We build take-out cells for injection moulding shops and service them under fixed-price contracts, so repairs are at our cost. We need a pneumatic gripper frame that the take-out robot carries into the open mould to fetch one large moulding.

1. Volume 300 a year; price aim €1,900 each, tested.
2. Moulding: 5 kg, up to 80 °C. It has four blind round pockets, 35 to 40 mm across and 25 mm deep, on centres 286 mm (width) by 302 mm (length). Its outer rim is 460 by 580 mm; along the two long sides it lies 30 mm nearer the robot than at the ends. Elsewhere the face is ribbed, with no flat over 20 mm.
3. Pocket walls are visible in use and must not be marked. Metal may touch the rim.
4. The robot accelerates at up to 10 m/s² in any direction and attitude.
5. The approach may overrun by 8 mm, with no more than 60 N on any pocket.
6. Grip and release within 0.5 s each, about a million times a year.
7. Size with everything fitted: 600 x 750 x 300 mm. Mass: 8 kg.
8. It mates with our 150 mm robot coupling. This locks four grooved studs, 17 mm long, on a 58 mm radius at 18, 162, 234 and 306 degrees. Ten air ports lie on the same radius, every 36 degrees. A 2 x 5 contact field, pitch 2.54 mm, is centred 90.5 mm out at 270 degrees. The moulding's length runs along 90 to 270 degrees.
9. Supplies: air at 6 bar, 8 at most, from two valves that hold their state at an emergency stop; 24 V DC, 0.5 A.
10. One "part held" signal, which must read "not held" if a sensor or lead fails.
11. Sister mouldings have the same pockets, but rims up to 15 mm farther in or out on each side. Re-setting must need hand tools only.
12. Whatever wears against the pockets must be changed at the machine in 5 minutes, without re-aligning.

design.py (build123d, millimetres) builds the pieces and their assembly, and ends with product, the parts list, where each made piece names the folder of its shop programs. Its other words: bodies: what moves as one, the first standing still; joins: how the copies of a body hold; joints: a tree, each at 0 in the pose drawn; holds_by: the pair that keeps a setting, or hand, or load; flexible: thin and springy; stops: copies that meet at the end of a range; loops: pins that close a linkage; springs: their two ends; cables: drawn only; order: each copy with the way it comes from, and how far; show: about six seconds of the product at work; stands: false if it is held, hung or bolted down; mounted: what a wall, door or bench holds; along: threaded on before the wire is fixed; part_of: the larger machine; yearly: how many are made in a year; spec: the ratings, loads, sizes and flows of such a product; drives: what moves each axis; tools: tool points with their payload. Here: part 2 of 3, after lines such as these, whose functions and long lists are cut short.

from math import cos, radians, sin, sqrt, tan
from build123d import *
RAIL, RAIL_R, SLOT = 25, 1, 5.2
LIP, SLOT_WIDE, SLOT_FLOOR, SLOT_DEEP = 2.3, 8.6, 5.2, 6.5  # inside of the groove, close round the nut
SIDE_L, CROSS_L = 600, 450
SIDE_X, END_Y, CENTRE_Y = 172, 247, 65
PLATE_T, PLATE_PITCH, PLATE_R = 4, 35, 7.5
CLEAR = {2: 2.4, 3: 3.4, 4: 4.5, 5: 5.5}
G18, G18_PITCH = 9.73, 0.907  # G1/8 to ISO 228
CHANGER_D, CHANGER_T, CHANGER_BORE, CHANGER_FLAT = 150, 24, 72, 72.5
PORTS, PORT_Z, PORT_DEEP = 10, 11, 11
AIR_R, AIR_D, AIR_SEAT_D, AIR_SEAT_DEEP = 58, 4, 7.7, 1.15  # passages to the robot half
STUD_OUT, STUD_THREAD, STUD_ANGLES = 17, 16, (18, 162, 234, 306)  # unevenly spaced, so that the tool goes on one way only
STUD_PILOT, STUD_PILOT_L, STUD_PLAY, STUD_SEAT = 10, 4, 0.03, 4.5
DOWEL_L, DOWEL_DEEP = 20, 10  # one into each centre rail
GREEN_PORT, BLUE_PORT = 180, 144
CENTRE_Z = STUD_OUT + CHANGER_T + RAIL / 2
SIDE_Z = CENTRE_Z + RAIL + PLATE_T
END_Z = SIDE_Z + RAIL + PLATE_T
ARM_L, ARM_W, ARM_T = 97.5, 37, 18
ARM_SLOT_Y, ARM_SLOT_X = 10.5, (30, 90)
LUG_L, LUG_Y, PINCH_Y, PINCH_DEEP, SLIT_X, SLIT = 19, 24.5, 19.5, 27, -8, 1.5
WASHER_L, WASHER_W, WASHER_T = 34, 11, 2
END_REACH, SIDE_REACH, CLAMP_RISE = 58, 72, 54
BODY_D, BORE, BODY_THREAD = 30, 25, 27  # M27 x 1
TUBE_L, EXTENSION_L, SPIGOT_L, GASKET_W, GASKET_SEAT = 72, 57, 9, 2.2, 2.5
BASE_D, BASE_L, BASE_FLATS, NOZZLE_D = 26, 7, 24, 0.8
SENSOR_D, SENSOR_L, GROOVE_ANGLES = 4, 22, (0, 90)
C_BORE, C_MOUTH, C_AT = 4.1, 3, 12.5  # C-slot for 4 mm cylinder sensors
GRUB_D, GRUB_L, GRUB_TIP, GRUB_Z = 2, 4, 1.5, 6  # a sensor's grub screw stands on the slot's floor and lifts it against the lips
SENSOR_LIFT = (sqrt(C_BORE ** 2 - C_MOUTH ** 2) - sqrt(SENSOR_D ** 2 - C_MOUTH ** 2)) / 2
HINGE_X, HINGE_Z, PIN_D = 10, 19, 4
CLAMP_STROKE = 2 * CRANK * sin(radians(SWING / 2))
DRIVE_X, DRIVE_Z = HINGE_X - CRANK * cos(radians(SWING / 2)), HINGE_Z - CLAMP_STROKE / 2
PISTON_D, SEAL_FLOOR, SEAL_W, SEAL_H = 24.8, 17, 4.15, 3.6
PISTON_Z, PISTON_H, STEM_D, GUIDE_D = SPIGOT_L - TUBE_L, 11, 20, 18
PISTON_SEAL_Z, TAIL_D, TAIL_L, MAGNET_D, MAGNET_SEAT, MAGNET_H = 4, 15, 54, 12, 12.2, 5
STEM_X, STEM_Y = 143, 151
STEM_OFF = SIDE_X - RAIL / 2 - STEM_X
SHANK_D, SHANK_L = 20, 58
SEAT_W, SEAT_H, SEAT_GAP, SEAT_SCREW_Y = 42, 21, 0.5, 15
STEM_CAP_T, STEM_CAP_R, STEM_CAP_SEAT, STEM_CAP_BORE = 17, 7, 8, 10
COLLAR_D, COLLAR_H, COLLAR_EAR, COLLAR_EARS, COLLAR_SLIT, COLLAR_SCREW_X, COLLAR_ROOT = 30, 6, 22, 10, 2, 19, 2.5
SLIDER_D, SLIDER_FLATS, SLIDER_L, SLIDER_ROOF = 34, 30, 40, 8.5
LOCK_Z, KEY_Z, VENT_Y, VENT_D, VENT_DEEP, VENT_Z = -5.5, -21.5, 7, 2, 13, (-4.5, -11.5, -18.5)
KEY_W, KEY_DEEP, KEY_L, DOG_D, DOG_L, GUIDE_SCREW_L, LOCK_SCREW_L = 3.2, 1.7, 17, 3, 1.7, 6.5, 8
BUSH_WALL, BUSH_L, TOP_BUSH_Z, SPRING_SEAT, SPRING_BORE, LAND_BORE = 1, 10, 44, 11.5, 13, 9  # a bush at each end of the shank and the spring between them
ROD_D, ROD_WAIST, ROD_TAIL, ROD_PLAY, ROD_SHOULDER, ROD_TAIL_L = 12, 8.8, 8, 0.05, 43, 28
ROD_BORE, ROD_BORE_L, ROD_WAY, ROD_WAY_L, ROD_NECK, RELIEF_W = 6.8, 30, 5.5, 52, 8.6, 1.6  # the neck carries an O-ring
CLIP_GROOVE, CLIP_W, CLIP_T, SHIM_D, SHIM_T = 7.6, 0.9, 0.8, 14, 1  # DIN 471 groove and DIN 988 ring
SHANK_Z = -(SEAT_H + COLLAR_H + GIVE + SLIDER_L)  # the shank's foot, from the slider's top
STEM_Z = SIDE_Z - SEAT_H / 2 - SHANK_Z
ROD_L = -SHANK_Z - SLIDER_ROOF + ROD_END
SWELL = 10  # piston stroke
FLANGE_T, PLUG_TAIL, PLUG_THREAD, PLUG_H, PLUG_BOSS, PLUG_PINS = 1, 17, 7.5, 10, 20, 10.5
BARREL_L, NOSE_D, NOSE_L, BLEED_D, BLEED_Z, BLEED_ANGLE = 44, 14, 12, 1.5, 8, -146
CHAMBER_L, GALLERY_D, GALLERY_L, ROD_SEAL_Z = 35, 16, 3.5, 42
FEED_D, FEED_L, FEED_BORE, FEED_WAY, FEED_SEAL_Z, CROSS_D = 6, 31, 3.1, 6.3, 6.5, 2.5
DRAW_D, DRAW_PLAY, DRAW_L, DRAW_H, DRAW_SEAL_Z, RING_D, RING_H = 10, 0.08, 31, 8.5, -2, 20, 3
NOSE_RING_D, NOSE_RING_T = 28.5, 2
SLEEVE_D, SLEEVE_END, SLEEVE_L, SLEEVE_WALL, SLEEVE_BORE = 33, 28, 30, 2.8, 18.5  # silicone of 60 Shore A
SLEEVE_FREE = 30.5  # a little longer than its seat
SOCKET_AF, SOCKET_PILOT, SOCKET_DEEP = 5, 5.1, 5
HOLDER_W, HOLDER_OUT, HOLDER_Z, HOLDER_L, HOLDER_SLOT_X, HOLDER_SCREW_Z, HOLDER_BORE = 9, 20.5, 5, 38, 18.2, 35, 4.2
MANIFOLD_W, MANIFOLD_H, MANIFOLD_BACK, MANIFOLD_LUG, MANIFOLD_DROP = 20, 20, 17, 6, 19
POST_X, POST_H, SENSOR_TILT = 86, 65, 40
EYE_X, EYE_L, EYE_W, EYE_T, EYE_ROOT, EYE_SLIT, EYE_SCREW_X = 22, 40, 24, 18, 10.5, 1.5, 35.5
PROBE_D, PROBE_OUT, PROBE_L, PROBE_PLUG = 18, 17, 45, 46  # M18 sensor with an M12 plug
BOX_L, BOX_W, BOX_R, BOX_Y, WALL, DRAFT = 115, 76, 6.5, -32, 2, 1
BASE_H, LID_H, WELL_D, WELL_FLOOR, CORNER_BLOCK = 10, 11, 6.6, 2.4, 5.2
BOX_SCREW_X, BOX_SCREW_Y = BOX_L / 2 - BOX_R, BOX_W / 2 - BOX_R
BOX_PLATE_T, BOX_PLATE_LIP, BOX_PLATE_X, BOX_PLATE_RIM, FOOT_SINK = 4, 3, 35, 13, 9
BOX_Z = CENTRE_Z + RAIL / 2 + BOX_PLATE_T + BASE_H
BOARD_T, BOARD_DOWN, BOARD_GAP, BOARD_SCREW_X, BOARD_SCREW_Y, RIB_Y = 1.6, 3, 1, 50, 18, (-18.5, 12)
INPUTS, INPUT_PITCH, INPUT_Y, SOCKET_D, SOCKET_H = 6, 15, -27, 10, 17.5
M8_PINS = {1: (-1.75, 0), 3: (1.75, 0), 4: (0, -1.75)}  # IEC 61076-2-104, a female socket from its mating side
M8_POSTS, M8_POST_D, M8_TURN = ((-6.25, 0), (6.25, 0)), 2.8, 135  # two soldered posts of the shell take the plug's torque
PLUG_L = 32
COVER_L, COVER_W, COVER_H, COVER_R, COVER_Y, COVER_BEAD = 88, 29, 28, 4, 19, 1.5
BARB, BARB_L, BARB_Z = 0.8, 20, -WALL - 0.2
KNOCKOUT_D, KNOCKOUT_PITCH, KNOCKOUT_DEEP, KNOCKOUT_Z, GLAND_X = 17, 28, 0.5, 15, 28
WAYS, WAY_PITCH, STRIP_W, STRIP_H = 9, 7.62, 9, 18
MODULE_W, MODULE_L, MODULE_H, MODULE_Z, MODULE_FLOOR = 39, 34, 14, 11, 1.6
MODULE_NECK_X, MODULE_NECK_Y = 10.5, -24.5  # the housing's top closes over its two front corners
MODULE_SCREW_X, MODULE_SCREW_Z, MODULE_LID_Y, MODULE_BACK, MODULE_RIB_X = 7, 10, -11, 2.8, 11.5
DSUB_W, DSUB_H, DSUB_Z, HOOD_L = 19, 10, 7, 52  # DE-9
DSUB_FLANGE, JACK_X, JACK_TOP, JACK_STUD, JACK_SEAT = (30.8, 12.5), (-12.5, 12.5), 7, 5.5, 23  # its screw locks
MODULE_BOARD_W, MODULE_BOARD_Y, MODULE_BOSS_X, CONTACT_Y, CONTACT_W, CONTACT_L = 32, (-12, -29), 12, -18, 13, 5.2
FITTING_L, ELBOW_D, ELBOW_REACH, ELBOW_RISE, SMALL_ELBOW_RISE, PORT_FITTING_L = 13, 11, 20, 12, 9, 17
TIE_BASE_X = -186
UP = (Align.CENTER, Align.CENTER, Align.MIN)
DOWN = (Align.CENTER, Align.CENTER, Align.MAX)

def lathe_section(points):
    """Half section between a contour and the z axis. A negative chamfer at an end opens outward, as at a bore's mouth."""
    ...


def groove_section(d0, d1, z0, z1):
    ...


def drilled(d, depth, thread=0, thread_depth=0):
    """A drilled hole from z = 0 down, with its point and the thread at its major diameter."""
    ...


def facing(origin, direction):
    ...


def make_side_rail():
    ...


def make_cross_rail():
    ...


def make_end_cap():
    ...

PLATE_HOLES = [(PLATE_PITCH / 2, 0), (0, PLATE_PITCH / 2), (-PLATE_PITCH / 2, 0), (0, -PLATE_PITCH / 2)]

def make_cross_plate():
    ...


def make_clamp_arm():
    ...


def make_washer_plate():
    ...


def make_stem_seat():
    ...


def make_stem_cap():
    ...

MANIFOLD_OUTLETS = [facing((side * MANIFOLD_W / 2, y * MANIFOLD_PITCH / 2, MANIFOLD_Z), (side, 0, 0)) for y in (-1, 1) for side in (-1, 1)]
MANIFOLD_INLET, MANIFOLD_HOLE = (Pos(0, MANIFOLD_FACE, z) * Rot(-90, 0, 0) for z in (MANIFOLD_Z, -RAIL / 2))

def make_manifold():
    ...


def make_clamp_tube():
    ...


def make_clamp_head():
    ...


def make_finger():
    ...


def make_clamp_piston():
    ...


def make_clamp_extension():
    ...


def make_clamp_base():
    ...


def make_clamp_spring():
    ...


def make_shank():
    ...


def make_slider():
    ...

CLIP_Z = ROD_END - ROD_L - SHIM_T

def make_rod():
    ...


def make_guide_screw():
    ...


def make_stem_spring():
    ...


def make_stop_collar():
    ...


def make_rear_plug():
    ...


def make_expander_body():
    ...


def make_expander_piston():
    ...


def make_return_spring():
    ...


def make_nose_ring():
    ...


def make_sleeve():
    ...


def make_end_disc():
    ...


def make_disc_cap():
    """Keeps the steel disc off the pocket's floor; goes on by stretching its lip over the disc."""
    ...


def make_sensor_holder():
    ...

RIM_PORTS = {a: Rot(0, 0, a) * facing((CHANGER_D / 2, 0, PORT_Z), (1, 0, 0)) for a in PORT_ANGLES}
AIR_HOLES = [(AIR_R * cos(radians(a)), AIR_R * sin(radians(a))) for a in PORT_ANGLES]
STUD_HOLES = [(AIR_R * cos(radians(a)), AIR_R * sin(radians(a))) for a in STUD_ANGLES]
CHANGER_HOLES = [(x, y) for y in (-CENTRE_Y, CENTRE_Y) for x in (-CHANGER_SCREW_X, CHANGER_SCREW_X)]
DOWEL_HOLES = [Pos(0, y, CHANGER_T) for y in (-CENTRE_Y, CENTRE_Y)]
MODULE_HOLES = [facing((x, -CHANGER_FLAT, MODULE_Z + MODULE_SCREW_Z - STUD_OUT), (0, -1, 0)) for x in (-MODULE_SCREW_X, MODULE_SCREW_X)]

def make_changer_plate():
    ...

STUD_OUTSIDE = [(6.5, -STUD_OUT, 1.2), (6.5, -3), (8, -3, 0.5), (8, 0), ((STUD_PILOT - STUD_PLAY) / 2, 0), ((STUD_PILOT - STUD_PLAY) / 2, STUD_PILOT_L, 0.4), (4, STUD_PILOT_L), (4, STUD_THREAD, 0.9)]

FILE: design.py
STUD_GROOVES = [(9.5, 13, -9.15, -5), (6.2, 8, STUD_PILOT_L, STUD_PILOT_L + 2)]


def make_lock_stud():
    with BuildPart() as stud:
        revolve(lathe_section(STUD_OUTSIDE), Axis.Z)
        for groove in STUD_GROOVES:
            revolve(groove_section(*groove), Axis.Z, mode=Mode.SUBTRACT)
        with Locations(facing((0, 0, -STUD_OUT), (0, 0, -1))):
            add(drilled(SOCKET_PILOT, SOCKET_DEEP + 1.5), mode=Mode.SUBTRACT)
        with BuildSketch(Plane.XY.offset(-STUD_OUT)):
            RegularPolygon(SOCKET_AF / 2, 6, major_radius=False)
        extrude(amount=SOCKET_DEEP, mode=Mode.SUBTRACT)
    return stud.part


MODULE_BOSSES = [(x, CONTACT_Y) for x in (-MODULE_BOSS_X, MODULE_BOSS_X)]
MODULE_BOARD_Z, MODULE_WELL = DSUB_Z - BOARD_T / 2, 2.8


def between_shoulders(width, front, back, gap, corner):
    """A plan from y = front to y = back that passes between the housing's two shoulders."""
    with BuildSketch() as plan:
        with Locations((0, back)):
            Rectangle(width, back - MODULE_NECK_Y - gap, align=(Align.CENTER, Align.MAX))
            Rectangle(2 * (MODULE_NECK_X - gap), back - front, align=(Align.CENTER, Align.MAX))
        fillet(plan.vertices().filter_by(lambda v: abs(v.X) > MODULE_NECK_X or v.Y > front + 1), corner)
    return plan.sketch


def module_room():
    with BuildPart() as room:
        extrude(Plane.XY.offset(MODULE_H) * between_shoulders(MODULE_W - 2 * WALL, WALL - MODULE_L - 0.05, 0.05 - MODULE_BACK, 0, 1), amount=MODULE_FLOOR - MODULE_H, taper=0.5)
        fillet(room.faces().sort_by(Axis.Z)[0].edges(), 0.4)
    return room.part


def nut_wells():
    """Under each shoulder the housing is cored from below; the screw locks' nuts go in there."""
    inner, outer, front, back = MODULE_NECK_X - 1, MODULE_W / 2 - WALL + 0.1, WALL - MODULE_L - 0.05, MODULE_NECK_Y + 1
    with BuildPart() as wells:
        with BuildSketch():
            with Locations(*[(side * (inner + outer) / 2, (front + back) / 2) for side in (-1, 1)]):
                RectangleRounded(outer - inner, back - front, 0.4)
        extrude(amount=MODULE_H - MODULE_FLOOR, taper=0.5)
    return wells.part


def make_module_housing():
    with BuildPart() as housing:
        with BuildSketch(Plane.XY.offset(MODULE_H)):
            RectangleRounded(MODULE_W, 2 * MODULE_L, 3.5)
        extrude(amount=-MODULE_H, taper=DRAFT)
        split(bisect_by=Plane.XZ)
        with Locations((0, 0.5 - MODULE_L, 0)):
            Box(DSUB_FLANGE[0], 1, MODULE_H, align=UP)  # square seat for the socket's flange
        add(module_room(), mode=Mode.SUBTRACT)
        add(nut_wells(), mode=Mode.SUBTRACT)
        with BuildSketch(Plane.XY.offset(MODULE_FLOOR - 0.1)):
            with Locations(*[(x, MODULE_LID_Y / 2 - 0.5) for x in (-MODULE_RIB_X, MODULE_RIB_X)]):
                Rectangle(1.3, -MODULE_LID_Y - 2)  # tie the back to the floor
        extrude(amount=MODULE_H - MODULE_FLOOR - 1, taper=0.5)
        with BuildSketch(Plane.XZ.offset(MODULE_L - WALL - 0.5)):
            with Locations((0, DSUB_Z - DSUB_H / 2 - 0.2)):
                Polygon((-DSUB_W / 2 - 0.2, 0), (DSUB_W / 2 + 0.2, 0), (DSUB_W / 2 + 0.5, MODULE_H), (-DSUB_W / 2 - 0.5, MODULE_H), align=None)
        extrude(amount=2 * WALL, mode=Mode.SUBTRACT)
        with Locations(*MODULE_BOSSES):
            Cone(3.8, 3.6, MODULE_BOARD_Z, align=UP)
            Cone(2.4, 2.3, MODULE_WELL, align=UP, mode=Mode.SUBTRACT)
            Cone(1.2, 1.3, MODULE_BOARD_Z, align=UP, mode=Mode.SUBTRACT)
        with Locations((0, CONTACT_Y, 0)):
            Box(CONTACT_W + 0.6, CONTACT_L + 0.6, MODULE_FLOOR, align=UP, mode=Mode.SUBTRACT)
        with Locations(*[facing((x, 0, MODULE_SCREW_Z), (0, 1, 0)) for x in (-MODULE_SCREW_X, MODULE_SCREW_X)]):
            Hole(CLEAR[3] / 2, MODULE_BACK + 0.5)
        with Locations(*[facing((x, -MODULE_L, DSUB_Z), (0, -1, 0)) for x in JACK_X]):
            Hole(CLEAR[3] / 2, WALL + 0.5)
    return housing.part


def make_module_lid():
    front, foot = WALL + 0.3 - MODULE_L, MODULE_BOARD_Z + BOARD_T
    with BuildPart() as lid:
        extrude(Plane.XY.offset(MODULE_H - MODULE_FLOOR) * between_shoulders(MODULE_W - 2 * WALL - 0.5, front, MODULE_LID_Y, 0.25, 1), amount=MODULE_FLOOR, taper=DRAFT)
        with BuildSketch(Plane.XY.offset(MODULE_H - MODULE_FLOOR)):
            with Locations((0, MODULE_LID_Y - 1)):
                Rectangle(MODULE_BOARD_W, 1.2)  # screens the board from the screws' bay
        extrude(amount=foot + 0.3 - MODULE_H + MODULE_FLOOR, taper=DRAFT)
        with Locations(*[(x, y, foot) for x, y in MODULE_BOSSES]):
            Cone(2.2, 2.3, MODULE_H - MODULE_FLOOR - foot, align=UP)
            Cone(0.92, 0.86, 5.1, align=UP, mode=Mode.SUBTRACT)
    return lid.part


def make_module_board():
    with BuildPart() as board:
        extrude(between_shoulders(MODULE_BOARD_W, MODULE_BOARD_Y[1], MODULE_BOARD_Y[0], 0.5, 1), amount=BOARD_T)
        with Locations(*MODULE_BOSSES):
            Hole(CLEAR[2] / 2)
    return board.part


# ================================================================ Sensor box

BOX_SCREWS = [(x, y) for x in (-BOX_SCREW_X, BOX_SCREW_X) for y in (-BOX_SCREW_Y, BOX_SCREW_Y)]
BOARD_SCREWS = [(x, y) for x in (-BOARD_SCREW_X, BOARD_SCREW_X) for y in (-BOARD_SCREW_Y, BOARD_SCREW_Y)]
BOX_FEET = [(x, -CENTRE_Y - BOX_Y) for x in (-BOX_PLATE_X, BOX_PLATE_X)]
INPUT_X = [(k - (INPUTS - 1) / 2) * INPUT_PITCH for k in range(INPUTS)]
WAY_X = [(k - (WAYS - 1) / 2) * WAY_PITCH for k in range(WAYS)]
KNOCKOUT_X = (-KNOCKOUT_PITCH, 0, KNOCKOUT_PITCH)


def make_box_plate():
    with BuildPart() as plate:
        with BuildSketch():
            with Locations((0, -BOX_PLATE_LIP / 2)):
                RectangleRounded(BOX_L, BOX_W + BOX_PLATE_LIP, BOX_R)
            RectangleRounded(BOX_L - 2 * BOX_PLATE_RIM, BOX_W - 2 * BOX_PLATE_RIM, BOX_R, mode=Mode.SUBTRACT)
        extrude(amount=BOX_PLATE_T)
        with Locations(*BOX_SCREWS):
            Hole(1.5)
        with Locations(*[(x, y, BOX_PLATE_T) for x, y in BOX_FEET]):
            CounterSinkHole(CLEAR[4] / 2, FOOT_SINK / 2, counter_sink_angle=90)
    return plate.part


def box_room(gap=0):
    """Plan of the box's inside, between its four corner blocks."""
    with BuildSketch() as room:
        Rectangle(BOX_L - 2 * (WALL + gap), 2 * (BOX_SCREW_Y - CORNER_BLOCK - gap))
        Rectangle(2 * (BOX_SCREW_X - CORNER_BLOCK - gap), BOX_W - 2 * (WALL + gap))
        inward = lambda v: abs(v.X) < BOX_SCREW_X and abs(v.Y) < BOX_SCREW_Y
        fillet(room.vertices().filter_by(inward), 3.5 + gap)
        fillet(room.vertices().filter_by(lambda v: abs(v.X) > BOX_L / 2 - WALL - gap - 0.1 or abs(v.Y) > BOX_W / 2 - WALL - gap - 0.1), 1)
    return room.sketch


def box_half(height, well_floor):
    """A tray with its rim on z = 0 and its closed side up."""
    with BuildPart() as half:
        with BuildSketch():
            RectangleRounded(BOX_L, BOX_W, BOX_R)
        extrude(amount=height, taper=DRAFT)
        fillet(half.faces().sort_by(Axis.Z)[-1].edges(), 1.2)
        extrude(box_room(), amount=height - WALL, taper=DRAFT, mode=Mode.SUBTRACT)
        fillet(half.edges().filter_by_position(Axis.Z, height - WALL - 0.01, height - WALL + 0.01), 0.6)
        with Locations(*[(x, y, well_floor) for x, y in BOX_SCREWS]):
            Cone(WELL_D / 2, WELL_D / 2 + 0.2, height - well_floor, align=UP, mode=Mode.SUBTRACT)
            Cone(CLEAR[3] / 2, CLEAR[3] / 2 + 0.06, well_floor, align=DOWN, mode=Mode.SUBTRACT)
    return half.part


def make_box_base():
    floor = BASE_H - WALL
    with BuildPart() as base:
        add(box_half(BASE_H, WALL))
        with Locations(*[(x, y, BOARD_DOWN) for x, y in BOARD_SCREWS]):
            Cone(2.3, 2.4, floor - BOARD_DOWN, align=UP)
            Cone(0.97, 0.91, 5.6, align=UP, mode=Mode.SUBTRACT)
        with BuildSketch(Plane.XY.offset(floor)):
            with Locations(*[(0, y) for y in RIB_Y]):
                Rectangle(INPUTS * INPUT_PITCH - 8, 1.3)  # carry the board behind the sockets and terminals
        extrude(amount=BOARD_DOWN - floor, taper=DRAFT)
    return base.part


def make_box_lid():
    with BuildPart() as lid:
        add(box_half(LID_H, WELL_FLOOR))
        with Locations(*[(x, INPUT_Y, LID_H) for x in INPUT_X]):
            Hole(SOCKET_D / 2 + 0.25, WALL)
        with BuildSketch(Plane.XY.offset(LID_H)):
            with Locations((0, COVER_Y)):
                RectangleRounded(COVER_L + 0.4, COVER_W + 0.4, COVER_R)
        extrude(amount=-WALL, mode=Mode.SUBTRACT)
    return lid.part


COVER_SKIRT = WALL + 2.3
COVER_LEAN = (KNOCKOUT_Z - COVER_BEAD) * tan(radians(DRAFT))
GLAND_SEAT = Pos(GLAND_X, COVER_W / 2 - COVER_LEAN, KNOCKOUT_Z) * Rot(DRAFT - 90, 0, 0)


def cover_room():
    with BuildPart() as room:
        with BuildSketch(Plane.XY.offset(-COVER_SKIRT)):
            RectangleRounded(COVER_L - 2 * WALL + 0.6, COVER_W - 2 * WALL + 0.6, COVER_R - WALL + 0.3)
        extrude(amount=COVER_SKIRT + COVER_H - WALL, taper=DRAFT)
        fillet(room.faces().sort_by(Axis.Z)[-1].edges(), 0.8)
    return room.part


def make_terminal_cover():
    with BuildPart() as cover:
        with BuildSketch(Plane.XY.offset(COVER_BEAD)):
            RectangleRounded(COVER_L, COVER_W, COVER_R)
        extrude(amount=COVER_H - COVER_BEAD, taper=DRAFT)
        fillet(cover.faces().sort_by(Axis.Z)[-1].edges(), 2)
        with BuildSketch():
            RectangleRounded(COVER_L + 2, COVER_W + 2, COVER_R + 1)
        extrude(amount=COVER_BEAD, taper=DRAFT)
        with BuildSketch():
            RectangleRounded(COVER_L, COVER_W, COVER_R)
        extrude(amount=-COVER_SKIRT, taper=DRAFT)
        with BuildSketch(Plane.YZ):  # barbs under the lid
            Polygon((COVER_W / 2 - 0.1, -COVER_SKIRT), (COVER_W / 2 + BARB, BARB_Z - 0.3), (COVER_W / 2 + BARB, BARB_Z), (-COVER_W / 2 - BARB, BARB_Z),
                    (-COVER_W / 2 - BARB, BARB_Z - 0.3), (0.1 - COVER_W / 2, -COVER_SKIRT), align=None)
        extrude(amount=BARB_L / 2, both=True)
        add(cover_room(), mode=Mode.SUBTRACT)
        knockouts = [facing((x, 0, COVER_H), (0, 0, 1)) for x in KNOCKOUT_X]
        knockouts += [facing((x, COVER_LEAN - COVER_W / 2, KNOCKOUT_Z), (0, -1, 0)) for x in KNOCKOUT_X]
        knockouts += [facing((side * (COVER_L / 2 - COVER_LEAN), 0, KNOCKOUT_Z), (side, 0, 0)) for side in (-1, 1)]
        with Locations(*knockouts):
            Hole(KNOCKOUT_D / 2, KNOCKOUT_DEEP)
        with Locations(GLAND_SEAT * Rot(-DRAFT, 0, 0)):
            Hole(6.1, WALL + 1)
    return cover.part


SOCKET_SPOTS = [Pos(x, INPUT_Y) * Rot(0, 0, M8_TURN) for x in INPUT_X]
SOCKET_HOLE_D, POST_HOLE_D, WAY_HOLE_D, BOARD_HOLE_D = 1.3, 3, 1.3, CLEAR[2]


def make_sensor_board():
    with BuildPart() as board:
        extrude(box_room(BOARD_GAP), amount=BOARD_T)
        with Locations(*BOARD_SCREWS):
            Hole(BOARD_HOLE_D / 2)
        with Locations(*SOCKET_SPOTS), Locations(*M8_PINS.values()):
            Hole(SOCKET_HOLE_D / 2)
        with Locations(*SOCKET_SPOTS), Locations(*M8_POSTS):
            Hole(POST_HOLE_D / 2)
        with Locations(*[(x, COVER_Y) for x in WAY_X]):
            Hole(WAY_HOLE_D / 2)
    return board.part


# ================================================================ Sensor swivel: origin on the hinge, whose axis is y

POST_OUTSIDE = [(SHANK_D / 2, -POST_H, 0.5), (SHANK_D / 2, SHANK_D / 2)]
POST_STEP, POST_BACK, WAVE_T = -EYE_T / 2 - 1, 8.5, 0.5


def make_swivel_post():
    with BuildPart() as post:
        revolve(lathe_section(POST_OUTSIDE), Axis.Z)
        with BuildSketch(Plane.XZ):
            Rectangle(2 * SHANK_D, SHANK_D, align=(Align.CENTER, Align.MIN))
            Circle(SHANK_D / 2, mode=Mode.SUBTRACT)
        extrude(amount=SHANK_D, both=True, mode=Mode.SUBTRACT)
        with Locations((0, -SHANK_D / 2, POST_STEP), (0, POST_BACK + SHANK_D / 2, POST_STEP)):
            Box(2 * SHANK_D, SHANK_D, 2 * SHANK_D, align=UP, mode=Mode.SUBTRACT)
        with Locations(facing((0, 0, 0), (0, 1, 0))):
            Hole(CLEAR[5] / 2)
    return post.part


def eye_outline():
    with BuildSketch() as outline:
        with Locations(((EYE_L - EYE_T / 2) / 2, 0)):
            Rectangle(EYE_L + EYE_T / 2, EYE_T)
        fillet(outline.vertices().group_by(Axis.X)[-1], 6)
        with Locations((-EYE_T / 2, 0)):
            Rectangle(EYE_T, EYE_T, mode=Mode.SUBTRACT)
        Circle(EYE_T / 2)
    return outline.sketch


def make_swivel_eye():
    with BuildPart() as eye:
        extrude(Plane.XZ * eye_outline(), amount=EYE_W / 2, both=True)
        with Locations((EYE_ROOT, 0, 0)):
            Box(EYE_L, EYE_W, EYE_T, align=(Align.MAX, Align.MIN, Align.CENTER), mode=Mode.SUBTRACT)
        with Locations((EYE_X, 0, EYE_T / 2)):
            CounterSinkHole(PROBE_D / 2, PROBE_D / 2 + 0.4, counter_sink_angle=90)
        with Locations((EYE_X, 0, 0)):
            Box(EYE_L, EYE_SLIT, EYE_T, align=(Align.MIN, Align.CENTER, Align.CENTER), mode=Mode.SUBTRACT)
        with Locations(facing((0, 0, 0), (0, 1, 0))):
            Hole(2.5)
        with Locations(facing((EYE_SCREW_X, 0, 0), (0, 1, 0))):
            Hole(2)
            Cylinder(CLEAR[4] / 2, EYE_W, align=UP, mode=Mode.SUBTRACT)
    return eye.part


# ================================================================ Bought parts

HEADS = {2: (3.8, 1.5), 3: (5.5, 2.5), 4: (7, 3), 5: (8.5, 4)}  # ISO 4762: head and key


def key_section(z, across):
    with BuildSketch(Plane.XY.offset(z)) as key:
        RegularPolygon(across / 2, 6, major_radius=False)
    return key.sketch


def make_screw(d, length):
    head, key = HEADS[d]
    with BuildPart() as screw:
        revolve(lathe_section([(d / 2, -length, 0.12 * d), (d / 2, 0), (head / 2, 0), (head / 2, d, 0.1 * d)]), Axis.Z)
        extrude(key_section(d, key), amount=-0.55 * d, mode=Mode.SUBTRACT)
    return screw.part


def make_sunk_screw(d, length):
    with BuildPart() as screw:
        revolve(lathe_section([(d / 2, -length, 0.1 * d), (d / 2, -0.62 * d), (1.12 * d, 0)]), Axis.Z)
        extrude(key_section(0, 0.6 * d), amount=-0.45 * d, mode=Mode.SUBTRACT)
    return screw.part


def make_tapping_screw(d, length):
    with BuildPart() as screw:
        revolve(lathe_section([(0.1 * d, -length), (d / 2, 0.8 * d - length), (d / 2, 0), (0.95 * d, 0), (0.95 * d, 0.48 * d), (0.62 * d, 0.83 * d)]), Axis.Z)
        with BuildSketch(Plane.XY.offset(0.83 * d)):
            Rectangle(d, 0.22 * d)
            Rectangle(0.22 * d, d)
        extrude(amount=-0.45 * d, mode=Mode.SUBTRACT)
    return screw.part


def make_screw_plug(d, length, key):
    with BuildPart() as plug:
        revolve(lathe_section([(d / 2, -length, 0.5), (d / 2, 0)]), Axis.Z)
        extrude(key_section(0, key), amount=-length / 2, mode=Mode.SUBTRACT)
    return plug.part


NUT_L, NUT_W, NUT_T, NUT_RIB, NUT_END, NUT_BALL, NUT_BALL_X = 11.5, 8, 3.7, 0.8, 4, 2, 5.9


def make_slot_nut(d):
    """Its sprung ball stands 0.8 out when free; the groove's floor presses it in, and the nut stays where it is put."""
    half = [(2.4, NUT_RIB), (2.4, 0), (NUT_W / 2, 0), (NUT_W / 2, -2.4), (2.7, -NUT_T)]
    with BuildPart() as nut:
        with BuildSketch(Plane.YZ.offset(-NUT_END)):
            Polygon(*[(-y, z) for y, z in half], *half[::-1], align=None)
        extrude(amount=NUT_L)
        with Locations((NUT_BALL_X, 0, LIP - SLOT_DEEP)):
            Sphere(NUT_BALL / 2, align=UP)
        Hole(d / 2)
    return nut.part


def make_pin(length):
    with BuildPart() as pin:
        revolve(lathe_section([(PIN_D / 2, 0, 0.4), (PIN_D / 2, length, 0.4)]), Axis.Z)
    return pin.part


def make_ring(bore, outside, height):
    with BuildPart() as ring:
        Cylinder(outside / 2, height, align=UP)
        if bore:
            Hole(bore / 2)
    return ring.part


def make_o_ring(bore, cord=1.5):
    with BuildPart() as ring:
        Torus((bore + cord) / 2, cord / 2)
    return ring.part


def make_lip_seal():
    """U-cup whose lips open toward +z, drawn free."""
    inner, outer = SEAL_FLOOR / 2, BORE / 2
    with BuildPart() as seal:
        with BuildSketch(Plane.XZ):
            Polygon((inner, 0), (outer - 0.2, 0), (outer + 0.4, SEAL_H - 0.4), (outer - 0.6, SEAL_H), (outer - 1.5, 1.5), (inner + 1.4, 1.5), (inner + 0.9, SEAL_H), (inner - 0.2, SEAL_H - 0.3), align=None)
        revolve(axis=Axis.Z)
    return seal.part


def make_bush(bore):
    outer = bore / 2 + BUSH_WALL + 0.025  # tight in an H7 seat
    with BuildPart() as bush:
        revolve(lathe_section([(outer, 0, 0.3), (outer, BUSH_L, 0.3)]), Axis.Z)
        revolve(lathe_section([(bore / 2, 0, -0.2), (bore / 2, BUSH_L, -0.2)]), Axis.Z, mode=Mode.SUBTRACT)
    return bush.part


def make_circlip():
    inner = CLIP_GROOVE / 2
    with BuildPart() as ring:
        with BuildSketch():
            with Locations((0, 0.3)):
                Circle(inner + 1.2)
            Rectangle(7, inner + 3.2, align=(Align.CENTER, Align.MAX))
            Circle(inner + 3.2, mode=Mode.INTERSECT)
            Circle(inner, mode=Mode.SUBTRACT)
            Rectangle(2, 20, align=(Align.CENTER, Align.MAX), mode=Mode.SUBTRACT)
            with Locations((-2.2, -5.1), (2.2, -5.1)):
                Circle(0.6, mode=Mode.SUBTRACT)
        extrude(amount=CLIP_T)
    return ring.part


def make_fitting(thread, tube, across, length):
    """Straight push-in fitting, its seat on z = 0."""
    stub = 4 if thread == 5 else 6
    with BuildPart() as fitting:
        revolve(lathe_section([(thread / 2, -stub, 0.5), (thread / 2, 0), (across / 2 - 0.1, 0), (across / 2 - 0.1, length - 2.5, 0.5)]), Axis.Z)
        extrude(key_section(0, across), amount=5)
        revolve(lathe_section([(thread / 4, -stub), (thread / 4, 1), (tube / 2 + 0.05, 1), (tube / 2 + 0.05, length)]), Axis.Z, mode=Mode.SUBTRACT)
    return fitting.part


def make_release_ring(tube, length):
    with BuildPart() as ring:
        revolve(lathe_section([(tube / 2 + 0.9, length - 2.5), (tube / 2 + 0.9, length - 1.3), (tube / 2 + 1.9, length - 1.3), (tube / 2 + 1.9, length, 0.3)]), Axis.Z)
        Hole(tube / 2 + 0.05)
    return ring.part


def make_elbow(thread, across, rise):
    """Swivelling push-in elbow for 6 mm tube, its seat on z = 0, the tube along +x."""
    stub, outlet = 4 if thread == 5 else 6, facing((0, 0, rise), (1, 0, 0))
    with BuildPart() as elbow:
        revolve(lathe_section([(thread / 2, -stub, 0.5), (thread / 2, 0), (ELBOW_D / 2 - 1.6, 0), (ELBOW_D / 2 - 1.6, rise)]), Axis.Z)
        extrude(key_section(0, across), amount=3.2)
        with Locations(outlet * Pos(0, 0, -ELBOW_D / 2)):
            Cylinder(ELBOW_D / 2 - 0.8, 10, align=UP)
        with Locations(outlet * Pos(0, 0, 4.2)):
            Cylinder(ELBOW_D / 2, ELBOW_REACH - 6.7, align=UP)
            Cylinder(3.9, ELBOW_REACH - 4.2, align=UP)
        with Locations(outlet * Pos(0, 0, ELBOW_REACH)):
            Cylinder(4.9, 1.3, align=DOWN)
            Hole(3.05, ELBOW_REACH - 5)
            Hole(1.8, ELBOW_REACH + 2)
        with Locations((0, 0, -stub)):
            Cylinder(1.25, stub + rise, align=UP, mode=Mode.SUBTRACT)
    return elbow.part


GRUB_HOLE = facing((0, 0, GRUB_Z), (1, 0, 0))


def make_magnetic_sensor():
    with BuildPart() as sensor:
        revolve(lathe_section([(SENSOR_D / 2, 0, 0.3), (SENSOR_D / 2, SENSOR_L, 0.5)]), Axis.Z)
        with Locations(GRUB_HOLE):
            Hole(GRUB_D / 2)
    return sensor.part


def make_grub_screw():
    with BuildPart() as screw:
        revolve(lathe_section([(GRUB_D / 2, -GRUB_L, (GRUB_D - GRUB_TIP) / 2), (GRUB_D / 2, 0)]), Axis.Z)
        extrude(key_section(0, 0.9), amount=-1.5, mode=Mode.SUBTRACT)
    return screw.part


def make_part_sensor():
    with BuildPart() as sensor:
        revolve(lathe_section([(6, -PROBE_L - 10), (6, -PROBE_L), (PROBE_D / 2, -PROBE_L, 1), (PROBE_D / 2, 0, 0.8)]), Axis.Z)
        Hole(7, 1)
    return sensor.part


def make_transducer():
    with BuildPart() as face:
        Cylinder(7, 1, align=DOWN)
        revolve(groove_section(6, 8.5, -0.5, 0), Axis.Z, mode=Mode.SUBTRACT)
    return face.part


def make_probe_nut():
    with BuildPart() as nut:
        revolve(lathe_section([(7.5, -PROBE_L - 22, 1), (7.5, -PROBE_L - 1, 1)]), Axis.Z)
        with Locations((0, 0, -PROBE_L)):
            Hole(6, 11)
    return nut.part


def make_probe_plug():
    top = -PROBE_L - 22
    with BuildPart() as plug:
        revolve(lathe_section([(3.5, -PROBE_L - PROBE_PLUG), (4.5, top - 17), (6.5, top - 15), (5.2, top - 8), (6.5, top)]), Axis.Z)
    return plug.part


def make_input_socket():
    with BuildPart() as socket:
        revolve(lathe_section([(SOCKET_D / 2, 0), (SOCKET_D / 2, SOCKET_H, 0.5)]), Axis.Z)
        with Locations((0, 0, SOCKET_H)):
            Hole(4, 7)
        with BuildSketch():
            SlotCenterToCenter(2 * M8_POSTS[1][0], M8_POST_D + 1)
        extrude(amount=3)
        with Locations(*M8_POSTS):
            Cylinder(M8_POST_D / 2, 3, align=DOWN)
        with Locations(*M8_PINS.values()):
            Cylinder(0.5, 3, align=DOWN)
    return socket.part


def make_input_plug():
    with BuildPart() as plug:
        revolve(lathe_section([(4, -6.5, 0.5), (4, 0), (4.8, 0, 0.4), (4.8, PLUG_L - 2), (2.8, PLUG_L)]), Axis.Z)
    return plug.part


def make_terminal_strip():
    with BuildPart() as strip:
        Box(WAYS * WAY_PITCH, STRIP_W, STRIP_H, align=UP)
        chamfer(strip.edges().filter_by(Axis.X).group_by(Axis.Z)[-1], 1.5)
        with Locations(*[(x, 0, STRIP_H) for x in WAY_X]):
            Hole(1.3, 6)
        with Locations(*[(x, 0) for x in WAY_X]):
            Cylinder(0.5, 3.2, align=DOWN)
    return strip.part


GLAND_H, GLAND_THREAD = 19, 7


def make_gland():
    with BuildPart() as gland:
        revolve(lathe_section([(6, -GLAND_THREAD), (6, 0), (7.3, 0), (7.3, GLAND_H - 3), (4.5, GLAND_H)]), Axis.Z)
        extrude(key_section(0, 15), amount=3.5)
        extrude(key_section(7, 15), amount=6)
        Hole(2.6)
    return gland.part


def make_gland_nut():
    with BuildPart() as nut:
        extrude(key_section(0, 16), amount=-4)
        Hole(6)
    return nut.part


def make_contact_block():
    with BuildPart() as block:
        Box(CONTACT_W, CONTACT_L, MODULE_BOARD_Z - 0.5, align=DOWN)
        with GridLocations(2.54, 2.54, 5, 2):
            Cylinder(0.5, MODULE_BOARD_Z + 1.5, align=DOWN)
    return block.part


def d_shell(z, grow):
    with BuildSketch(Plane.XY.offset(z)) as shell:
        Trapezoid(17.4 + 2 * grow, 8 + 2 * grow, 80, rotation=180)  # the wide side, with contacts 1 to 5, is up
        fillet(shell.vertices(), 2.3 + grow)
    return shell.sketch


def d_flange(z):
    with BuildSketch(Plane.XY.offset(z)) as flange:
        RectangleRounded(*DSUB_FLANGE, 1)
        with Locations(*[(x, 0) for x in JACK_X]):
            Circle(1.55, mode=Mode.SUBTRACT)
    return flange.sketch


def make_d_sub():
    """DE-9 socket that straddles a board's edge; z points out of the housing."""
    with BuildPart() as socket:
        extrude(d_flange(0), amount=1)
        extrude(d_shell(1, 0), amount=JACK_TOP - 1.2)
        Box(DSUB_W, DSUB_H, MODULE_L + MODULE_BOARD_Y[1], align=DOWN)
        with Locations(*[(0, y, -MODULE_L - MODULE_BOARD_Y[1]) for y in (-BOARD_T / 2 - 0.5, BOARD_T / 2 + 0.5)]):
            Box(12, 1, 3.5, align=DOWN)
    return socket.part


def make_d_sub_shell():
    with BuildPart() as shell:
        extrude(d_shell(JACK_TOP, 0.5), amount=1.2 - JACK_TOP)
        extrude(d_shell(JACK_TOP, 0), amount=1.2 - JACK_TOP, mode=Mode.SUBTRACT)
        extrude(d_flange(JACK_TOP), amount=1)
    return shell.part


def make_jack_post():
    with BuildPart() as post:
        extrude(key_section(1, 5), amount=JACK_TOP - 1)
        revolve(lathe_section([(1.5, 1 - JACK_STUD, 0.3), (1.5, 1)]), Axis.Z)
        with Locations((0, 0, JACK_TOP)):
            Hole(1.5, 5)
    return post.part


def make_jack_nut():
    with BuildPart() as nut:
        extrude(key_section(0, 5.5), amount=2.4)
        Hole(1.5)
    return nut.part


def make_d_sub_hood():
    with BuildPart() as hood:
        with BuildSketch(Plane.XZ):
            Polygon((-16, 8), (16, 8), (16, 24), (8, 40), (-8, 40), (-16, 24), align=None)
        extrude(amount=7.5, both=True)
        fillet(hood.edges().filter_by(Axis.Y), 1.5)
        with Locations((0, 0, 40)):
            Cone(5.5, 4, HOOD_L - 40, align=UP)
        with Locations(*[(x, 0, 40) for x in JACK_X]):
            CounterBoreHole(1.6, 2.9, 40 - JACK_SEAT)
    return hood.part


TIE_BASE_W, TIE_BASE_L, TIE_BASE_T, TIE_WALL = 18, 24, 10, 2


def make_tie_base():
    with BuildPart() as base:
        with BuildSketch():
            RectangleRounded(TIE_BASE_W, TIE_BASE_L, 1)
        extrude(amount=TIE_BASE_T)
        with Locations((0, 0, TIE_BASE_T)):
            CounterBoreHole(CLEAR[4] / 2, 3.8, TIE_BASE_T - 4.5)
        with Locations((0, 0, TIE_BASE_T / 2)), GridLocations(TIE_BASE_W - 2 * TIE_WALL - 2.6, 0, 2, 1):
            Box(2.6, TIE_BASE_L, 4, mode=Mode.SUBTRACT)  # the tie passes here
    return base.part


def make_cable_tie():
    """Drawn round a 6 mm tube and one wall of the tie base."""
    hang = (Align.CENTER, Align.MAX)
    with BuildPart() as tie:
        with BuildSketch():
            Circle(4)
            Rectangle(TIE_WALL + 2.1, TIE_BASE_L + 4.1, align=hang)
            Circle(3, mode=Mode.SUBTRACT)
            Rectangle(TIE_WALL + 0.1, TIE_BASE_L + 3.1, align=hang, mode=Mode.SUBTRACT)
        extrude(amount=1.25, both=True)
        with Locations((0, -TIE_BASE_L - 5.5)):
            Box(4.5, 3.5, 4.5)
    return tie.part


# ================================================================ Where the copies stand

FLIP = Rot(180, 0, 0)


def each(places, *inner):
    """Each of inner within each of places; a number is a height."""
    return [place * (Pos(0, 0, i) if isinstance(i, (int, float)) else i) for place in places for i in inner]


def at(place, *local):
    return [round(v, 3) for v in (place * Pos(*(local or (0, 0, 0)))).position]


def way(place, *local):
    return [round(v, 5) for v in (place * Pos(*(local or (0, 0, 1)))).position - place.position]


def turned(places, angles):
    return [place * Rot(0, 0, angle) for place, angle in zip(places, angles)]


def nuts(screws, grip):
    """The slot nut under each screw, whose x axis runs along the groove."""
    return each(screws, -grip - LIP)


CROSS_RAILS = [Pos(0, y, z) for y, z in ((-CENTRE_Y, CENTRE_Z), (CENTRE_Y, CENTRE_Z), (-END_Y, END_Z), (END_Y, END_Z))]
SIDE_RAILS = [Pos(x, 0, SIDE_Z) * Rot(0, 0, 90) for x in (-SIDE_X, SIDE_X)]
CAPS = [rail * Rot(0, side * 90, 0) * Pos(0, 0, length / 2) for rails, length in ((CROSS_RAILS, CROSS_L), (SIDE_RAILS, SIDE_L)) for rail in rails for side in (-1, 1)]
CROSSINGS = [Pos(x, side * y, z + RAIL / 2) * Rot(0, 0, turn) for y, z, turn in ((CENTRE_Y, CENTRE_Z, 0), (END_Y, SIDE_Z, 90)) for side in (-1, 1) for x in (-SIDE_X, SIDE_X)]
LOWER_SCREWS = each(CROSSINGS, *[Pos(x, y, PLATE_T) for x, y in PLATE_HOLES[::2]])
UPPER_SCREWS = each(CROSSINGS, *[Pos(x, y, 0) * Rot(180, 0, 90) for x, y in PLATE_HOLES[1::2]])

# Clamps: front, right, back, left
ARM_SEATS = [(END_Y, END_Z, END_REACH), (SIDE_X, SIDE_Z, SIDE_REACH)] * 2
ARMS = [Rot(0, 0, 90 * (k + 1)) * Pos(-rail - reach, 0, z + RAIL / 2) for k, (rail, z, reach) in enumerate(ARM_SEATS)]
WASHERS = [arm * Pos(reach, 0, ARM_T) for arm, (_, _, reach) in zip(ARMS, ARM_SEATS)]
ARM_SCREWS = each(WASHERS, *[Pos(0, y, WASHER_T) * Rot(0, 0, 90) for y in (-ARM_SLOT_Y, ARM_SLOT_Y)])
PINCH_SCREWS = each(ARMS, facing((-ARM_W / 2, PINCH_Y, ARM_T / 2), (-1, 0, 0)))
CLAMPS = each(ARMS, ARM_T + CLAMP_RISE)
EXTENSIONS = turned(each(CLAMPS, -TUBE_L), (-75, -165, 105, 134))
BASES = each(EXTENSIONS, -EXTENSION_L)
CLAMP_ELBOWS = turned([clamp * Pos(0, 0, -TUBE_L - EXTENSION_L - BASE_L) * FLIP for clamp in CLAMPS], (-60, 55, 14, -45))
CLAMP_PISTONS = each(CLAMPS, PISTON_Z)
HINGE_PINS = each(CLAMPS, facing((HINGE_X, -BODY_D / 2, HINGE_Z), (0, 1, 0)))
DRIVE_PINS = each(CLAMPS, facing((DRIVE_X, -8, DRIVE_Z), (0, 1, 0)))
MAGNET_Z = SPIGOT_L - TAIL_L + MAGNET_H / 2
# A sensor is on within 5.6 of the magnet. The upper one comes on at a lift of 2.8, the lower one goes off at 7.6:
# both are on while the finger rests on a rim, but not when it is open or has shut on nothing.
SENSOR_Z = [MAGNET_Z + lift for lift in (CLAMP_STROKE, 2)]
CLAMP_SENSORS = [EXTENSIONS[3] * Rot(0, 0, angle) * Pos(C_AT + SENSOR_LIFT, 0, z - SENSOR_L / 2) for angle, z in zip(GROOVE_ANGLES, SENSOR_Z)]

# Stems: front left, back left, front right, back right; the fifth clamp holds the swivel post
STEM_SPOTS = [(x, y) for x in (-STEM_X, STEM_X) for y in (-STEM_Y, STEM_Y)]
POST = Pos(POST_X, -CENTRE_Y + RAIL / 2 + STEM_OFF, CENTRE_Z - SEAT_H / 2 + POST_H)
SEATS = [Pos(x, y, SIDE_Z) * Rot(0, 0, 180 * (x < 0)) for x, y in STEM_SPOTS] + [Pos(POST_X, POST.position.Y, CENTRE_Z) * Rot(0, 0, -90)]
STEM_SCREWS = each(SEATS, *[Pos(-STEM_CAP_SEAT, y, 0) * Rot(0, -90, 0) * Rot(0, 0, 90) for y in (-SEAT_SCREW_Y, SEAT_SCREW_Y)])
STEMS = [Pos(x, y, STEM_Z) for x, y in STEM_SPOTS]
SLIDERS = turned(STEMS, (-15, 30, -125, -125))
COLLARS = turned(each(STEMS, SHANK_Z + SEAT_H), (-25, 75, 95, 95))
COLLAR_SCREWS = each(COLLARS, facing((COLLAR_SCREW_X, -COLLAR_EARS / 2, COLLAR_H / 2), (0, -1, 0)))
GUIDE_SCREWS = each(SLIDERS, facing((SLIDER_FLATS / 2, 0, KEY_Z), (1, 0, 0)))
LOCK_SCREWS = each(SLIDERS, facing((PLUG_TAIL / 2 - 0.03 + LOCK_SCREW_L, 0, LOCK_Z), (1, 0, 0)))
RODS = each(STEMS, -SLIDER_ROOF)
ROD_FITTINGS = each(RODS, Pos(0, 0, -ROD_L) * FLIP)
BARRELS = turned(each(STEMS, FLANGE_T), (0, -58, 46, 70))
DRAW_PISTONS = each(BARRELS, CHAMBER_L)

DISCS = each(BARRELS, BARREL_L + NOSE_RING_T + SLEEVE_L)
HOLDERS = each(BARRELS[:2], HOLDER_Z)
HOLDER_SCREWS = each(HOLDERS, facing((HOLDER_SLOT_X - C_BORE / 2, 0, HOLDER_SCREW_Z), (1, 0, 0)))
STEM_SENSORS = each(DRAW_PISTONS[:2], Pos(HOLDER_SLOT_X + SENSOR_LIFT, 0, -DRAW_H - RING_H / 2 - SWELL - SENSOR_L / 2))  # facing the magnet of a drawn expander
GRUB_SCREWS = each(STEM_SENSORS + CLAMP_SENSORS, GRUB_HOLE * Pos(0, 0, GRUB_L - SENSOR_LIFT - sqrt(C_BORE ** 2 - GRUB_TIP ** 2) / 2))

# Manifolds: green under the back rail, blue on the rear centre rail
MANIFOLDS = [Pos(0, END_Y, END_Z - RAIL / 2) * FLIP, Pos(0, CENTRE_Y, CENTRE_Z + RAIL / 2)]
MANIFOLD_SCREWS = each(MANIFOLDS, MANIFOLD_HOLE)
OUTLETS = each(MANIFOLDS, *MANIFOLD_OUTLETS)
INLETS = turned(each(MANIFOLDS, MANIFOLD_INLET), (180, 135))
WIDE_FITTINGS, SLIM_FITTINGS = OUTLETS[:6] + ROD_FITTINGS[::2], OUTLETS[6:] + ROD_FITTINGS[1::2]

CHANGER = Pos(0, 0, STUD_OUT)
CHANGER_SCREWS = [CHANGER * Pos(x, y) * FLIP for x, y in CHANGER_HOLES]
PORT_PLUGS = [CHANGER * port * Pos(0, 0, -1.5) for angle, port in RIM_PORTS.items() if angle not in (GREEN_PORT, BLUE_PORT)]
GREEN_FEED = CHANGER * RIM_PORTS[GREEN_PORT] * Pos(0, 0, 0.2)
BLUE_FEED = CHANGER * Rot(0, 0, BLUE_PORT) * Plane((CHANGER_D / 2 + 0.2, 0, PORT_Z), x_dir=(0, -1, 0), z_dir=(1, 0, 0)).location
MODULE = Pos(0, -CHANGER_FLAT, MODULE_Z)
MODULE_SCREWS = each([CHANGER * hole for hole in MODULE_HOLES], MODULE_BACK)
D_SUB = MODULE * Pos(0, -MODULE_L, DSUB_Z) * Rot(90, 0, 0)
JACKS = [D_SUB * Pos(x, 0) * Rot(0, 0, 90) for x in JACK_X]

BOX = Pos(0, BOX_Y, BOX_Z)
BOX_PLATE = BOX * Pos(0, 0, -BASE_H - BOX_PLATE_T)
FOOT_SCREWS = [BOX_PLATE * Pos(x, y, BOX_PLATE_T) for x, y in BOX_FEET]
BOARD_TOP = BOX * Pos(0, 0, BOARD_T - BOARD_DOWN)
SOCKETS = each([BOARD_TOP], *SOCKET_SPOTS)
INPUT_PLUGS = each(SOCKETS[:5], SOCKET_H)
COVER = BOX * Pos(0, COVER_Y, LID_H)
GLAND = COVER * GLAND_SEAT
GLAND_WALL = WALL - 0.3 + (COVER_SKIRT + COVER_BEAD) * tan(radians(DRAFT))

EYE = POST * Rot(0, -SENSOR_TILT, 0)
PROBE = EYE * Pos(EYE_X, 0, PROBE_OUT)
PIVOT_SCREW, EYE_SCREW = POST * facing((0, POST_BACK + WAVE_T, 0), (0, 1, 0)), EYE * facing((EYE_SCREW_X, EYE_W / 2, 0), (0, 1, 0))
TIE_BASE = Pos(TIE_BASE_X, -CENTRE_Y - RAIL / 2, CENTRE_Z) * Rot(90, 0, 0)
TIE_SCREW = TIE_BASE * Pos(0, 0, 4.5)
TIES = [TIE_BASE * Pos(TIE_WALL / 2 - TIE_BASE_W / 2, TIE_BASE_L / 2 + 3, TIE_BASE_T / 2), facing((-216, 32, 24), (-0.55, -1, -0.28)), facing((-72, -103, 72), (-1, 0, -0.35)),
        facing((-232, -52, 6), (-0.75, 0.65, -0.1))]
TUBE_TIES = [facing((-183, 160, 53), (-0.25, -1, -0.18)), facing((-189, 115, 42), (-0.08, -1, -0.25))]

M5_NUTS = (nuts(LOWER_SCREWS + UPPER_SCREWS, PLATE_T) + nuts(STEM_SCREWS, STEM_CAP_SEAT + STEM_OFF) + nuts(MANIFOLD_SCREWS, MANIFOLD_LUG) + nuts(CHANGER_SCREWS, CHANGER_T))
M4_NUTS = nuts(ARM_SCREWS, ARM_T + WASHER_T) + nuts(FOOT_SCREWS, BOX_PLATE_T) + nuts([TIE_SCREW], 4.5)


def copies(piece, places):
    return [place * piece for place in places]


if __name__ == "__main__":
    assembly = Compound(children=[
        *copies(make_cross_rail(), CROSS_RAILS),  # Cross rail
        *copies(make_side_rail(), SIDE_RAILS),  # Side rail
        *copies(make_end_cap(), CAPS),  # End cap
        *copies(make_cross_plate(), CROSSINGS),  # Cross plate
        *copies(make_screw(5, 10), LOWER_SCREWS + UPPER_SCREWS),  # Cross screw
        *copies(make_slot_nut(5), M5_NUTS),  # Slot nut M5
        *copies(make_slot_nut(4), M4_NUTS),  # Slot nut M4
        *copies(make_clamp_arm(), ARMS),  # Clamp arm
        *copies(make_washer_plate(), WASHERS),  # Washer plate
        *copies(make_screw(4, 25), ARM_SCREWS),  # Arm screw
        *copies(make_screw(5, 25), PINCH_SCREWS),  # Pinch screw
        *copies(make_clamp_tube(), CLAMPS),  # Clamp tube
        *copies(make_clamp_head(), CLAMPS),  # Clamp head
        *copies(make_finger(), CLAMPS),  # Finger
        *copies(make_pin(BODY_D), HINGE_PINS),  # Hinge pin
        *copies(make_pin(16), DRIVE_PINS),  # Drive pin
        *copies(make_clamp_piston(), CLAMP_PISTONS),  # Clamp piston
        *copies(make_lip_seal(), each(CLAMP_PISTONS, Pos(0, 0, PISTON_SEAL_Z + SEAL_W) * FLIP) + each(DRAW_PISTONS, DRAW_SEAL_Z - SEAL_W)),  # Piston seal
        *copies(make_ring(0, MAGNET_D, MAGNET_H), each(CLAMP_PISTONS, -TAIL_L)),  # Clamp magnet
        *copies(make_clamp_spring(), each(CLAMP_PISTONS, PISTON_H)),  # Clamp spring
        *copies(make_clamp_extension(), EXTENSIONS),  # Clamp extension
        *copies(make_o_ring(24.8), each(EXTENSIONS, GASKET_W / 2)),  # Tube gasket
        *copies(make_clamp_base(), BASES),  # Clamp base
        *copies(make_o_ring(15.8), each(BASES, GASKET_W / 2)),  # Base gasket
        *copies(make_elbow(G18, 13, ELBOW_RISE), CLAMP_ELBOWS + [BLUE_FEED]),  # Elbow
        *copies(make_stem_seat(), SEATS),  # Stem seat
        *copies(make_stem_cap(), each(SEATS, Rot(0, 0, 180))),  # Stem cap
        *copies(make_screw(5, 30), STEM_SCREWS),  # Stem screw
        *copies(make_shank(), each(SLIDERS, SHANK_Z)),  # Shank
        *copies(make_bush(ROD_TAIL), each(STEMS, SHANK_Z)),  # Foot bush
        *copies(make_bush(ROD_D), each(STEMS, SHANK_Z + TOP_BUSH_Z)),  # Top bush
        *copies(make_stop_collar(), COLLARS),  # Stop collar
        *copies(make_screw(3, 10), COLLAR_SCREWS),  # Collar screw
        *copies(make_stem_spring(), each(STEMS, SHANK_Z + SPRING_SEAT)),  # Stem spring
        *copies(make_rod(), RODS),  # Rod
        *copies(make_o_ring(ROD_NECK, 1), each(RODS, RELIEF_W / 2 + 0.1)),  # Neck seal
        *copies(make_ring(ROD_TAIL, SHIM_D, SHIM_T), each(RODS, CLIP_Z)),  # Stop ring
        *copies(make_circlip(), each(RODS, CLIP_Z - CLIP_T)),  # Circlip
        *copies(make_slider(), SLIDERS),  # Slider
        *copies(make_guide_screw(), GUIDE_SCREWS),  # Guide screw
        *copies(make_screw(4, LOCK_SCREW_L), LOCK_SCREWS),  # Lock screw
        *copies(make_rear_plug(), STEMS),  # Rear plug
        *copies(make_o_ring(5.5), each(STEMS, FEED_SEAL_Z + 1)),  # Feed seal
        *copies(make_expander_body(), BARRELS),  # Expander body
        *copies(make_o_ring(9.5), each(BARRELS, ROD_SEAL_Z + 1)),  # Rod seal
        *copies(make_return_spring(), each(STEMS, PLUG_THREAD)),  # Return spring
        *copies(make_expander_piston(), DRAW_PISTONS),  # Expander piston
        *copies(make_ring(DRAW_D, RING_D, RING_H), each(DRAW_PISTONS, -DRAW_H - RING_H)),  # Ring magnet
        *copies(make_nose_ring(), each(BARRELS, BARREL_L)),  # Nose ring
        *copies(make_sleeve(), each(DISCS, -(SLEEVE_L + SLEEVE_FREE) / 2)),  # Sleeve
        *copies(make_ring(6.2, 10, 1), each(DRAW_PISTONS, DRAW_L)),  # Sealing washer
        *copies(make_end_disc(), DISCS),  # End disc
        *copies(make_disc_cap(), DISCS),  # Disc cap
        *copies(make_sensor_holder(), HOLDERS),  # Sensor holder
        *copies(make_screw(2, 5), HOLDER_SCREWS),  # Holder screw
        *copies(make_magnetic_sensor(), STEM_SENSORS + CLAMP_SENSORS),  # Magnetic sensor
        *copies(make_grub_screw(), GRUB_SCREWS),  # Sensor screw
        *copies(make_manifold(), MANIFOLDS),  # Manifold
        *copies(make_screw(5, 12), MANIFOLD_SCREWS),  # Manifold screw
        *copies(make_elbow(5, 8, SMALL_ELBOW_RISE), INLETS),  # Inlet elbow
        *copies(make_fitting(5, 6, 10, FITTING_L), WIDE_FITTINGS),  # Wide fitting
        *copies(make_release_ring(6, FITTING_L), WIDE_FITTINGS),  # Wide release ring
        *copies(make_fitting(5, 4, 8, FITTING_L), SLIM_FITTINGS),  # Slim fitting
        *copies(make_release_ring(4, FITTING_L), SLIM_FITTINGS),  # Slim release ring
        CHANGER * make_changer_plate(),  # Changer plate-1
        *copies(make_lock_stud(), [CHANGER * Pos(x, y) for x, y in STUD_HOLES]),  # Lock stud
        *copies(make_pin(DOWEL_L), each([CHANGER * hole for hole in DOWEL_HOLES], -DOWEL_DEEP)),  # Dowel
        *copies(make_o_ring(5), [CHANGER * Pos(x, y, AIR_SEAT_DEEP - 0.75) for x, y in AIR_HOLES]),  # Changer seal
        *copies(make_screw_plug(G18, 8, 5), PORT_PLUGS),  # Port plug
        *copies(make_sunk_screw(5, 30), CHANGER_SCREWS),  # Changer screw
        GREEN_FEED * make_fitting(G18, 6, 13, PORT_FITTING_L),  # Feed fitting-1
        GREEN_FEED * make_release_ring(6, PORT_FITTING_L),  # Feed release ring-1
        MODULE * make_module_housing(),  # Module housing-1
        MODULE * make_module_lid(),  # Module lid-1
        MODULE * Pos(0, 0, MODULE_BOARD_Z) * make_module_board(),  # Module board-1
        MODULE * Pos(0, CONTACT_Y, MODULE_BOARD_Z) * make_contact_block(),  # Contact block-1
        D_SUB * make_d_sub(),  # D-sub socket-1
        D_SUB * make_d_sub_shell(),  # D-sub plug-1
        D_SUB * make_d_sub_hood(),  # D-sub hood-1
        *copies(make_jack_post(), JACKS),  # Jack post
        *copies(make_jack_nut(), each(JACKS, Pos(0, 0, -WALL - 0.03) * FLIP)),  # Jack nut
        *copies(make_screw(3, 20), each(JACKS, JACK_SEAT)),  # Jack screw
        *copies(make_screw(3, 8), MODULE_SCREWS),  # Module screw
        *copies(make_tapping_screw(2.2, 9.5), [MODULE * Pos(x, y, MODULE_WELL) * FLIP for x, y in MODULE_BOSSES]),  # Lid screw
        BOX_PLATE * make_box_plate(),  # Box plate-1
        *copies(make_sunk_screw(4, 10), FOOT_SCREWS),  # Foot screw
        BOX * Rot(0, 180, 0) * make_box_base(),  # Box base-1
        BOX * Pos(0, 0, -BOARD_DOWN) * make_sensor_board(),  # Sensor board-1
        *copies(make_tapping_screw(2.2, 6.5), [BOARD_TOP * Pos(x, y) for x, y in BOARD_SCREWS]),  # Board screw
        *copies(make_input_socket(), SOCKETS),  # Input socket
        BOARD_TOP * Pos(0, COVER_Y) * make_terminal_strip(),  # Terminal strip-1
        BOX * make_box_lid(),  # Box lid-1
        *copies(make_screw(3, 16), [BOX * Pos(x, y, WELL_FLOOR) for x, y in BOX_SCREWS]),  # Box screw
        COVER * make_terminal_cover(),  # Terminal cover-1
        GLAND * make_gland(),  # Gland-1
        GLAND * Pos(0, 0, -GLAND_WALL) * make_gland_nut(),  # Gland nut-1
        *copies(make_input_plug(), INPUT_PLUGS),  # Input plug
        POST * make_swivel_post(),  # Swivel post-1
        EYE * make_swivel_eye(),  # Swivel eye-1
        PIVOT_SCREW * Pos(0, 0, -WAVE_T) * make_ring(5.3, 10, WAVE_T),  # Pivot washer-1
        PIVOT_SCREW * make_screw(5, 20),  # Pivot screw-1
        EYE_SCREW * make_screw(4, 20),  # Eye screw-1
        PROBE * make_part_sensor(),  # Part sensor-1
        PROBE * make_transducer(),  # Part sensor face-1
        PROBE * make_probe_nut(),  # Sensor plug nut-1
        PROBE * make_probe_plug(),  # Sensor plug-1
        TIE_BASE * make_tie_base(),  # Tie base-1
        TIE_SCREW * make_screw(4, 10),  # Tie screw-1
        TIES[0] * make_cable_tie(),  # Cable tie-1
    ])


# ================================================================ The product

def made(folder, material, finish, *threads, **more):
    return {"folder": folder, "material": material, "finish": finish, **({"threads": list(threads)} if threads else {}), **more}


def unit(name, material, finish, grams, *threads):
    return {"bought": name, "material": material, "finish": finish, "grams": grams, **({"threads": list(threads)} if threads else {})}


def thread(male, d, pitch, z0, z1, place=Pos()):
    return {"male": male, "d": d, "pitch": pitch, "from": at(place, 0, 0, z0), "to": at(place, 0, 0, z1)}


def named(piece, *numbers):
    return [f"{piece}-{n}" for group in numbers for n in (group if isinstance(group, range) else [group])]


def put(what, direction=None, travel=0):
    step = {"put": [what] if isinstance(what, str) else what}
    return {**step, "from": list(direction), "travel": travel} if direction else step


def one_by_one(piece, numbers, places, travel):
    """Screws and fittings, each along its own axis."""
    return [put(f"{piece}-{n}", way(place), travel) for n, place in zip(numbers, places)]


ABOVE, BELOW, RIGHT, BACK = (0, 0, 1), (0, 0, -1), (1, 0, 0), (0, 1, 0)
FOUR = range(1, 5)
AL, PROFILE, STRONG_AL = "aluminium 6061-T6", "aluminium 6063-T6", "aluminium 7075-T6"
BLACK, HARD, BRIGHT = "#2b2c31 anodised aluminium", "#45464c anodised aluminium", "aluminium"
SIDES, CORNERS = ("front", "right", "back", "left"), ("front left", "back left", "front right", "back right")
SWIVEL_RANGE = (-13, 31)  # as the post is set here, until the plug meets the side rail or the stem seat; turning or raising the post gives more
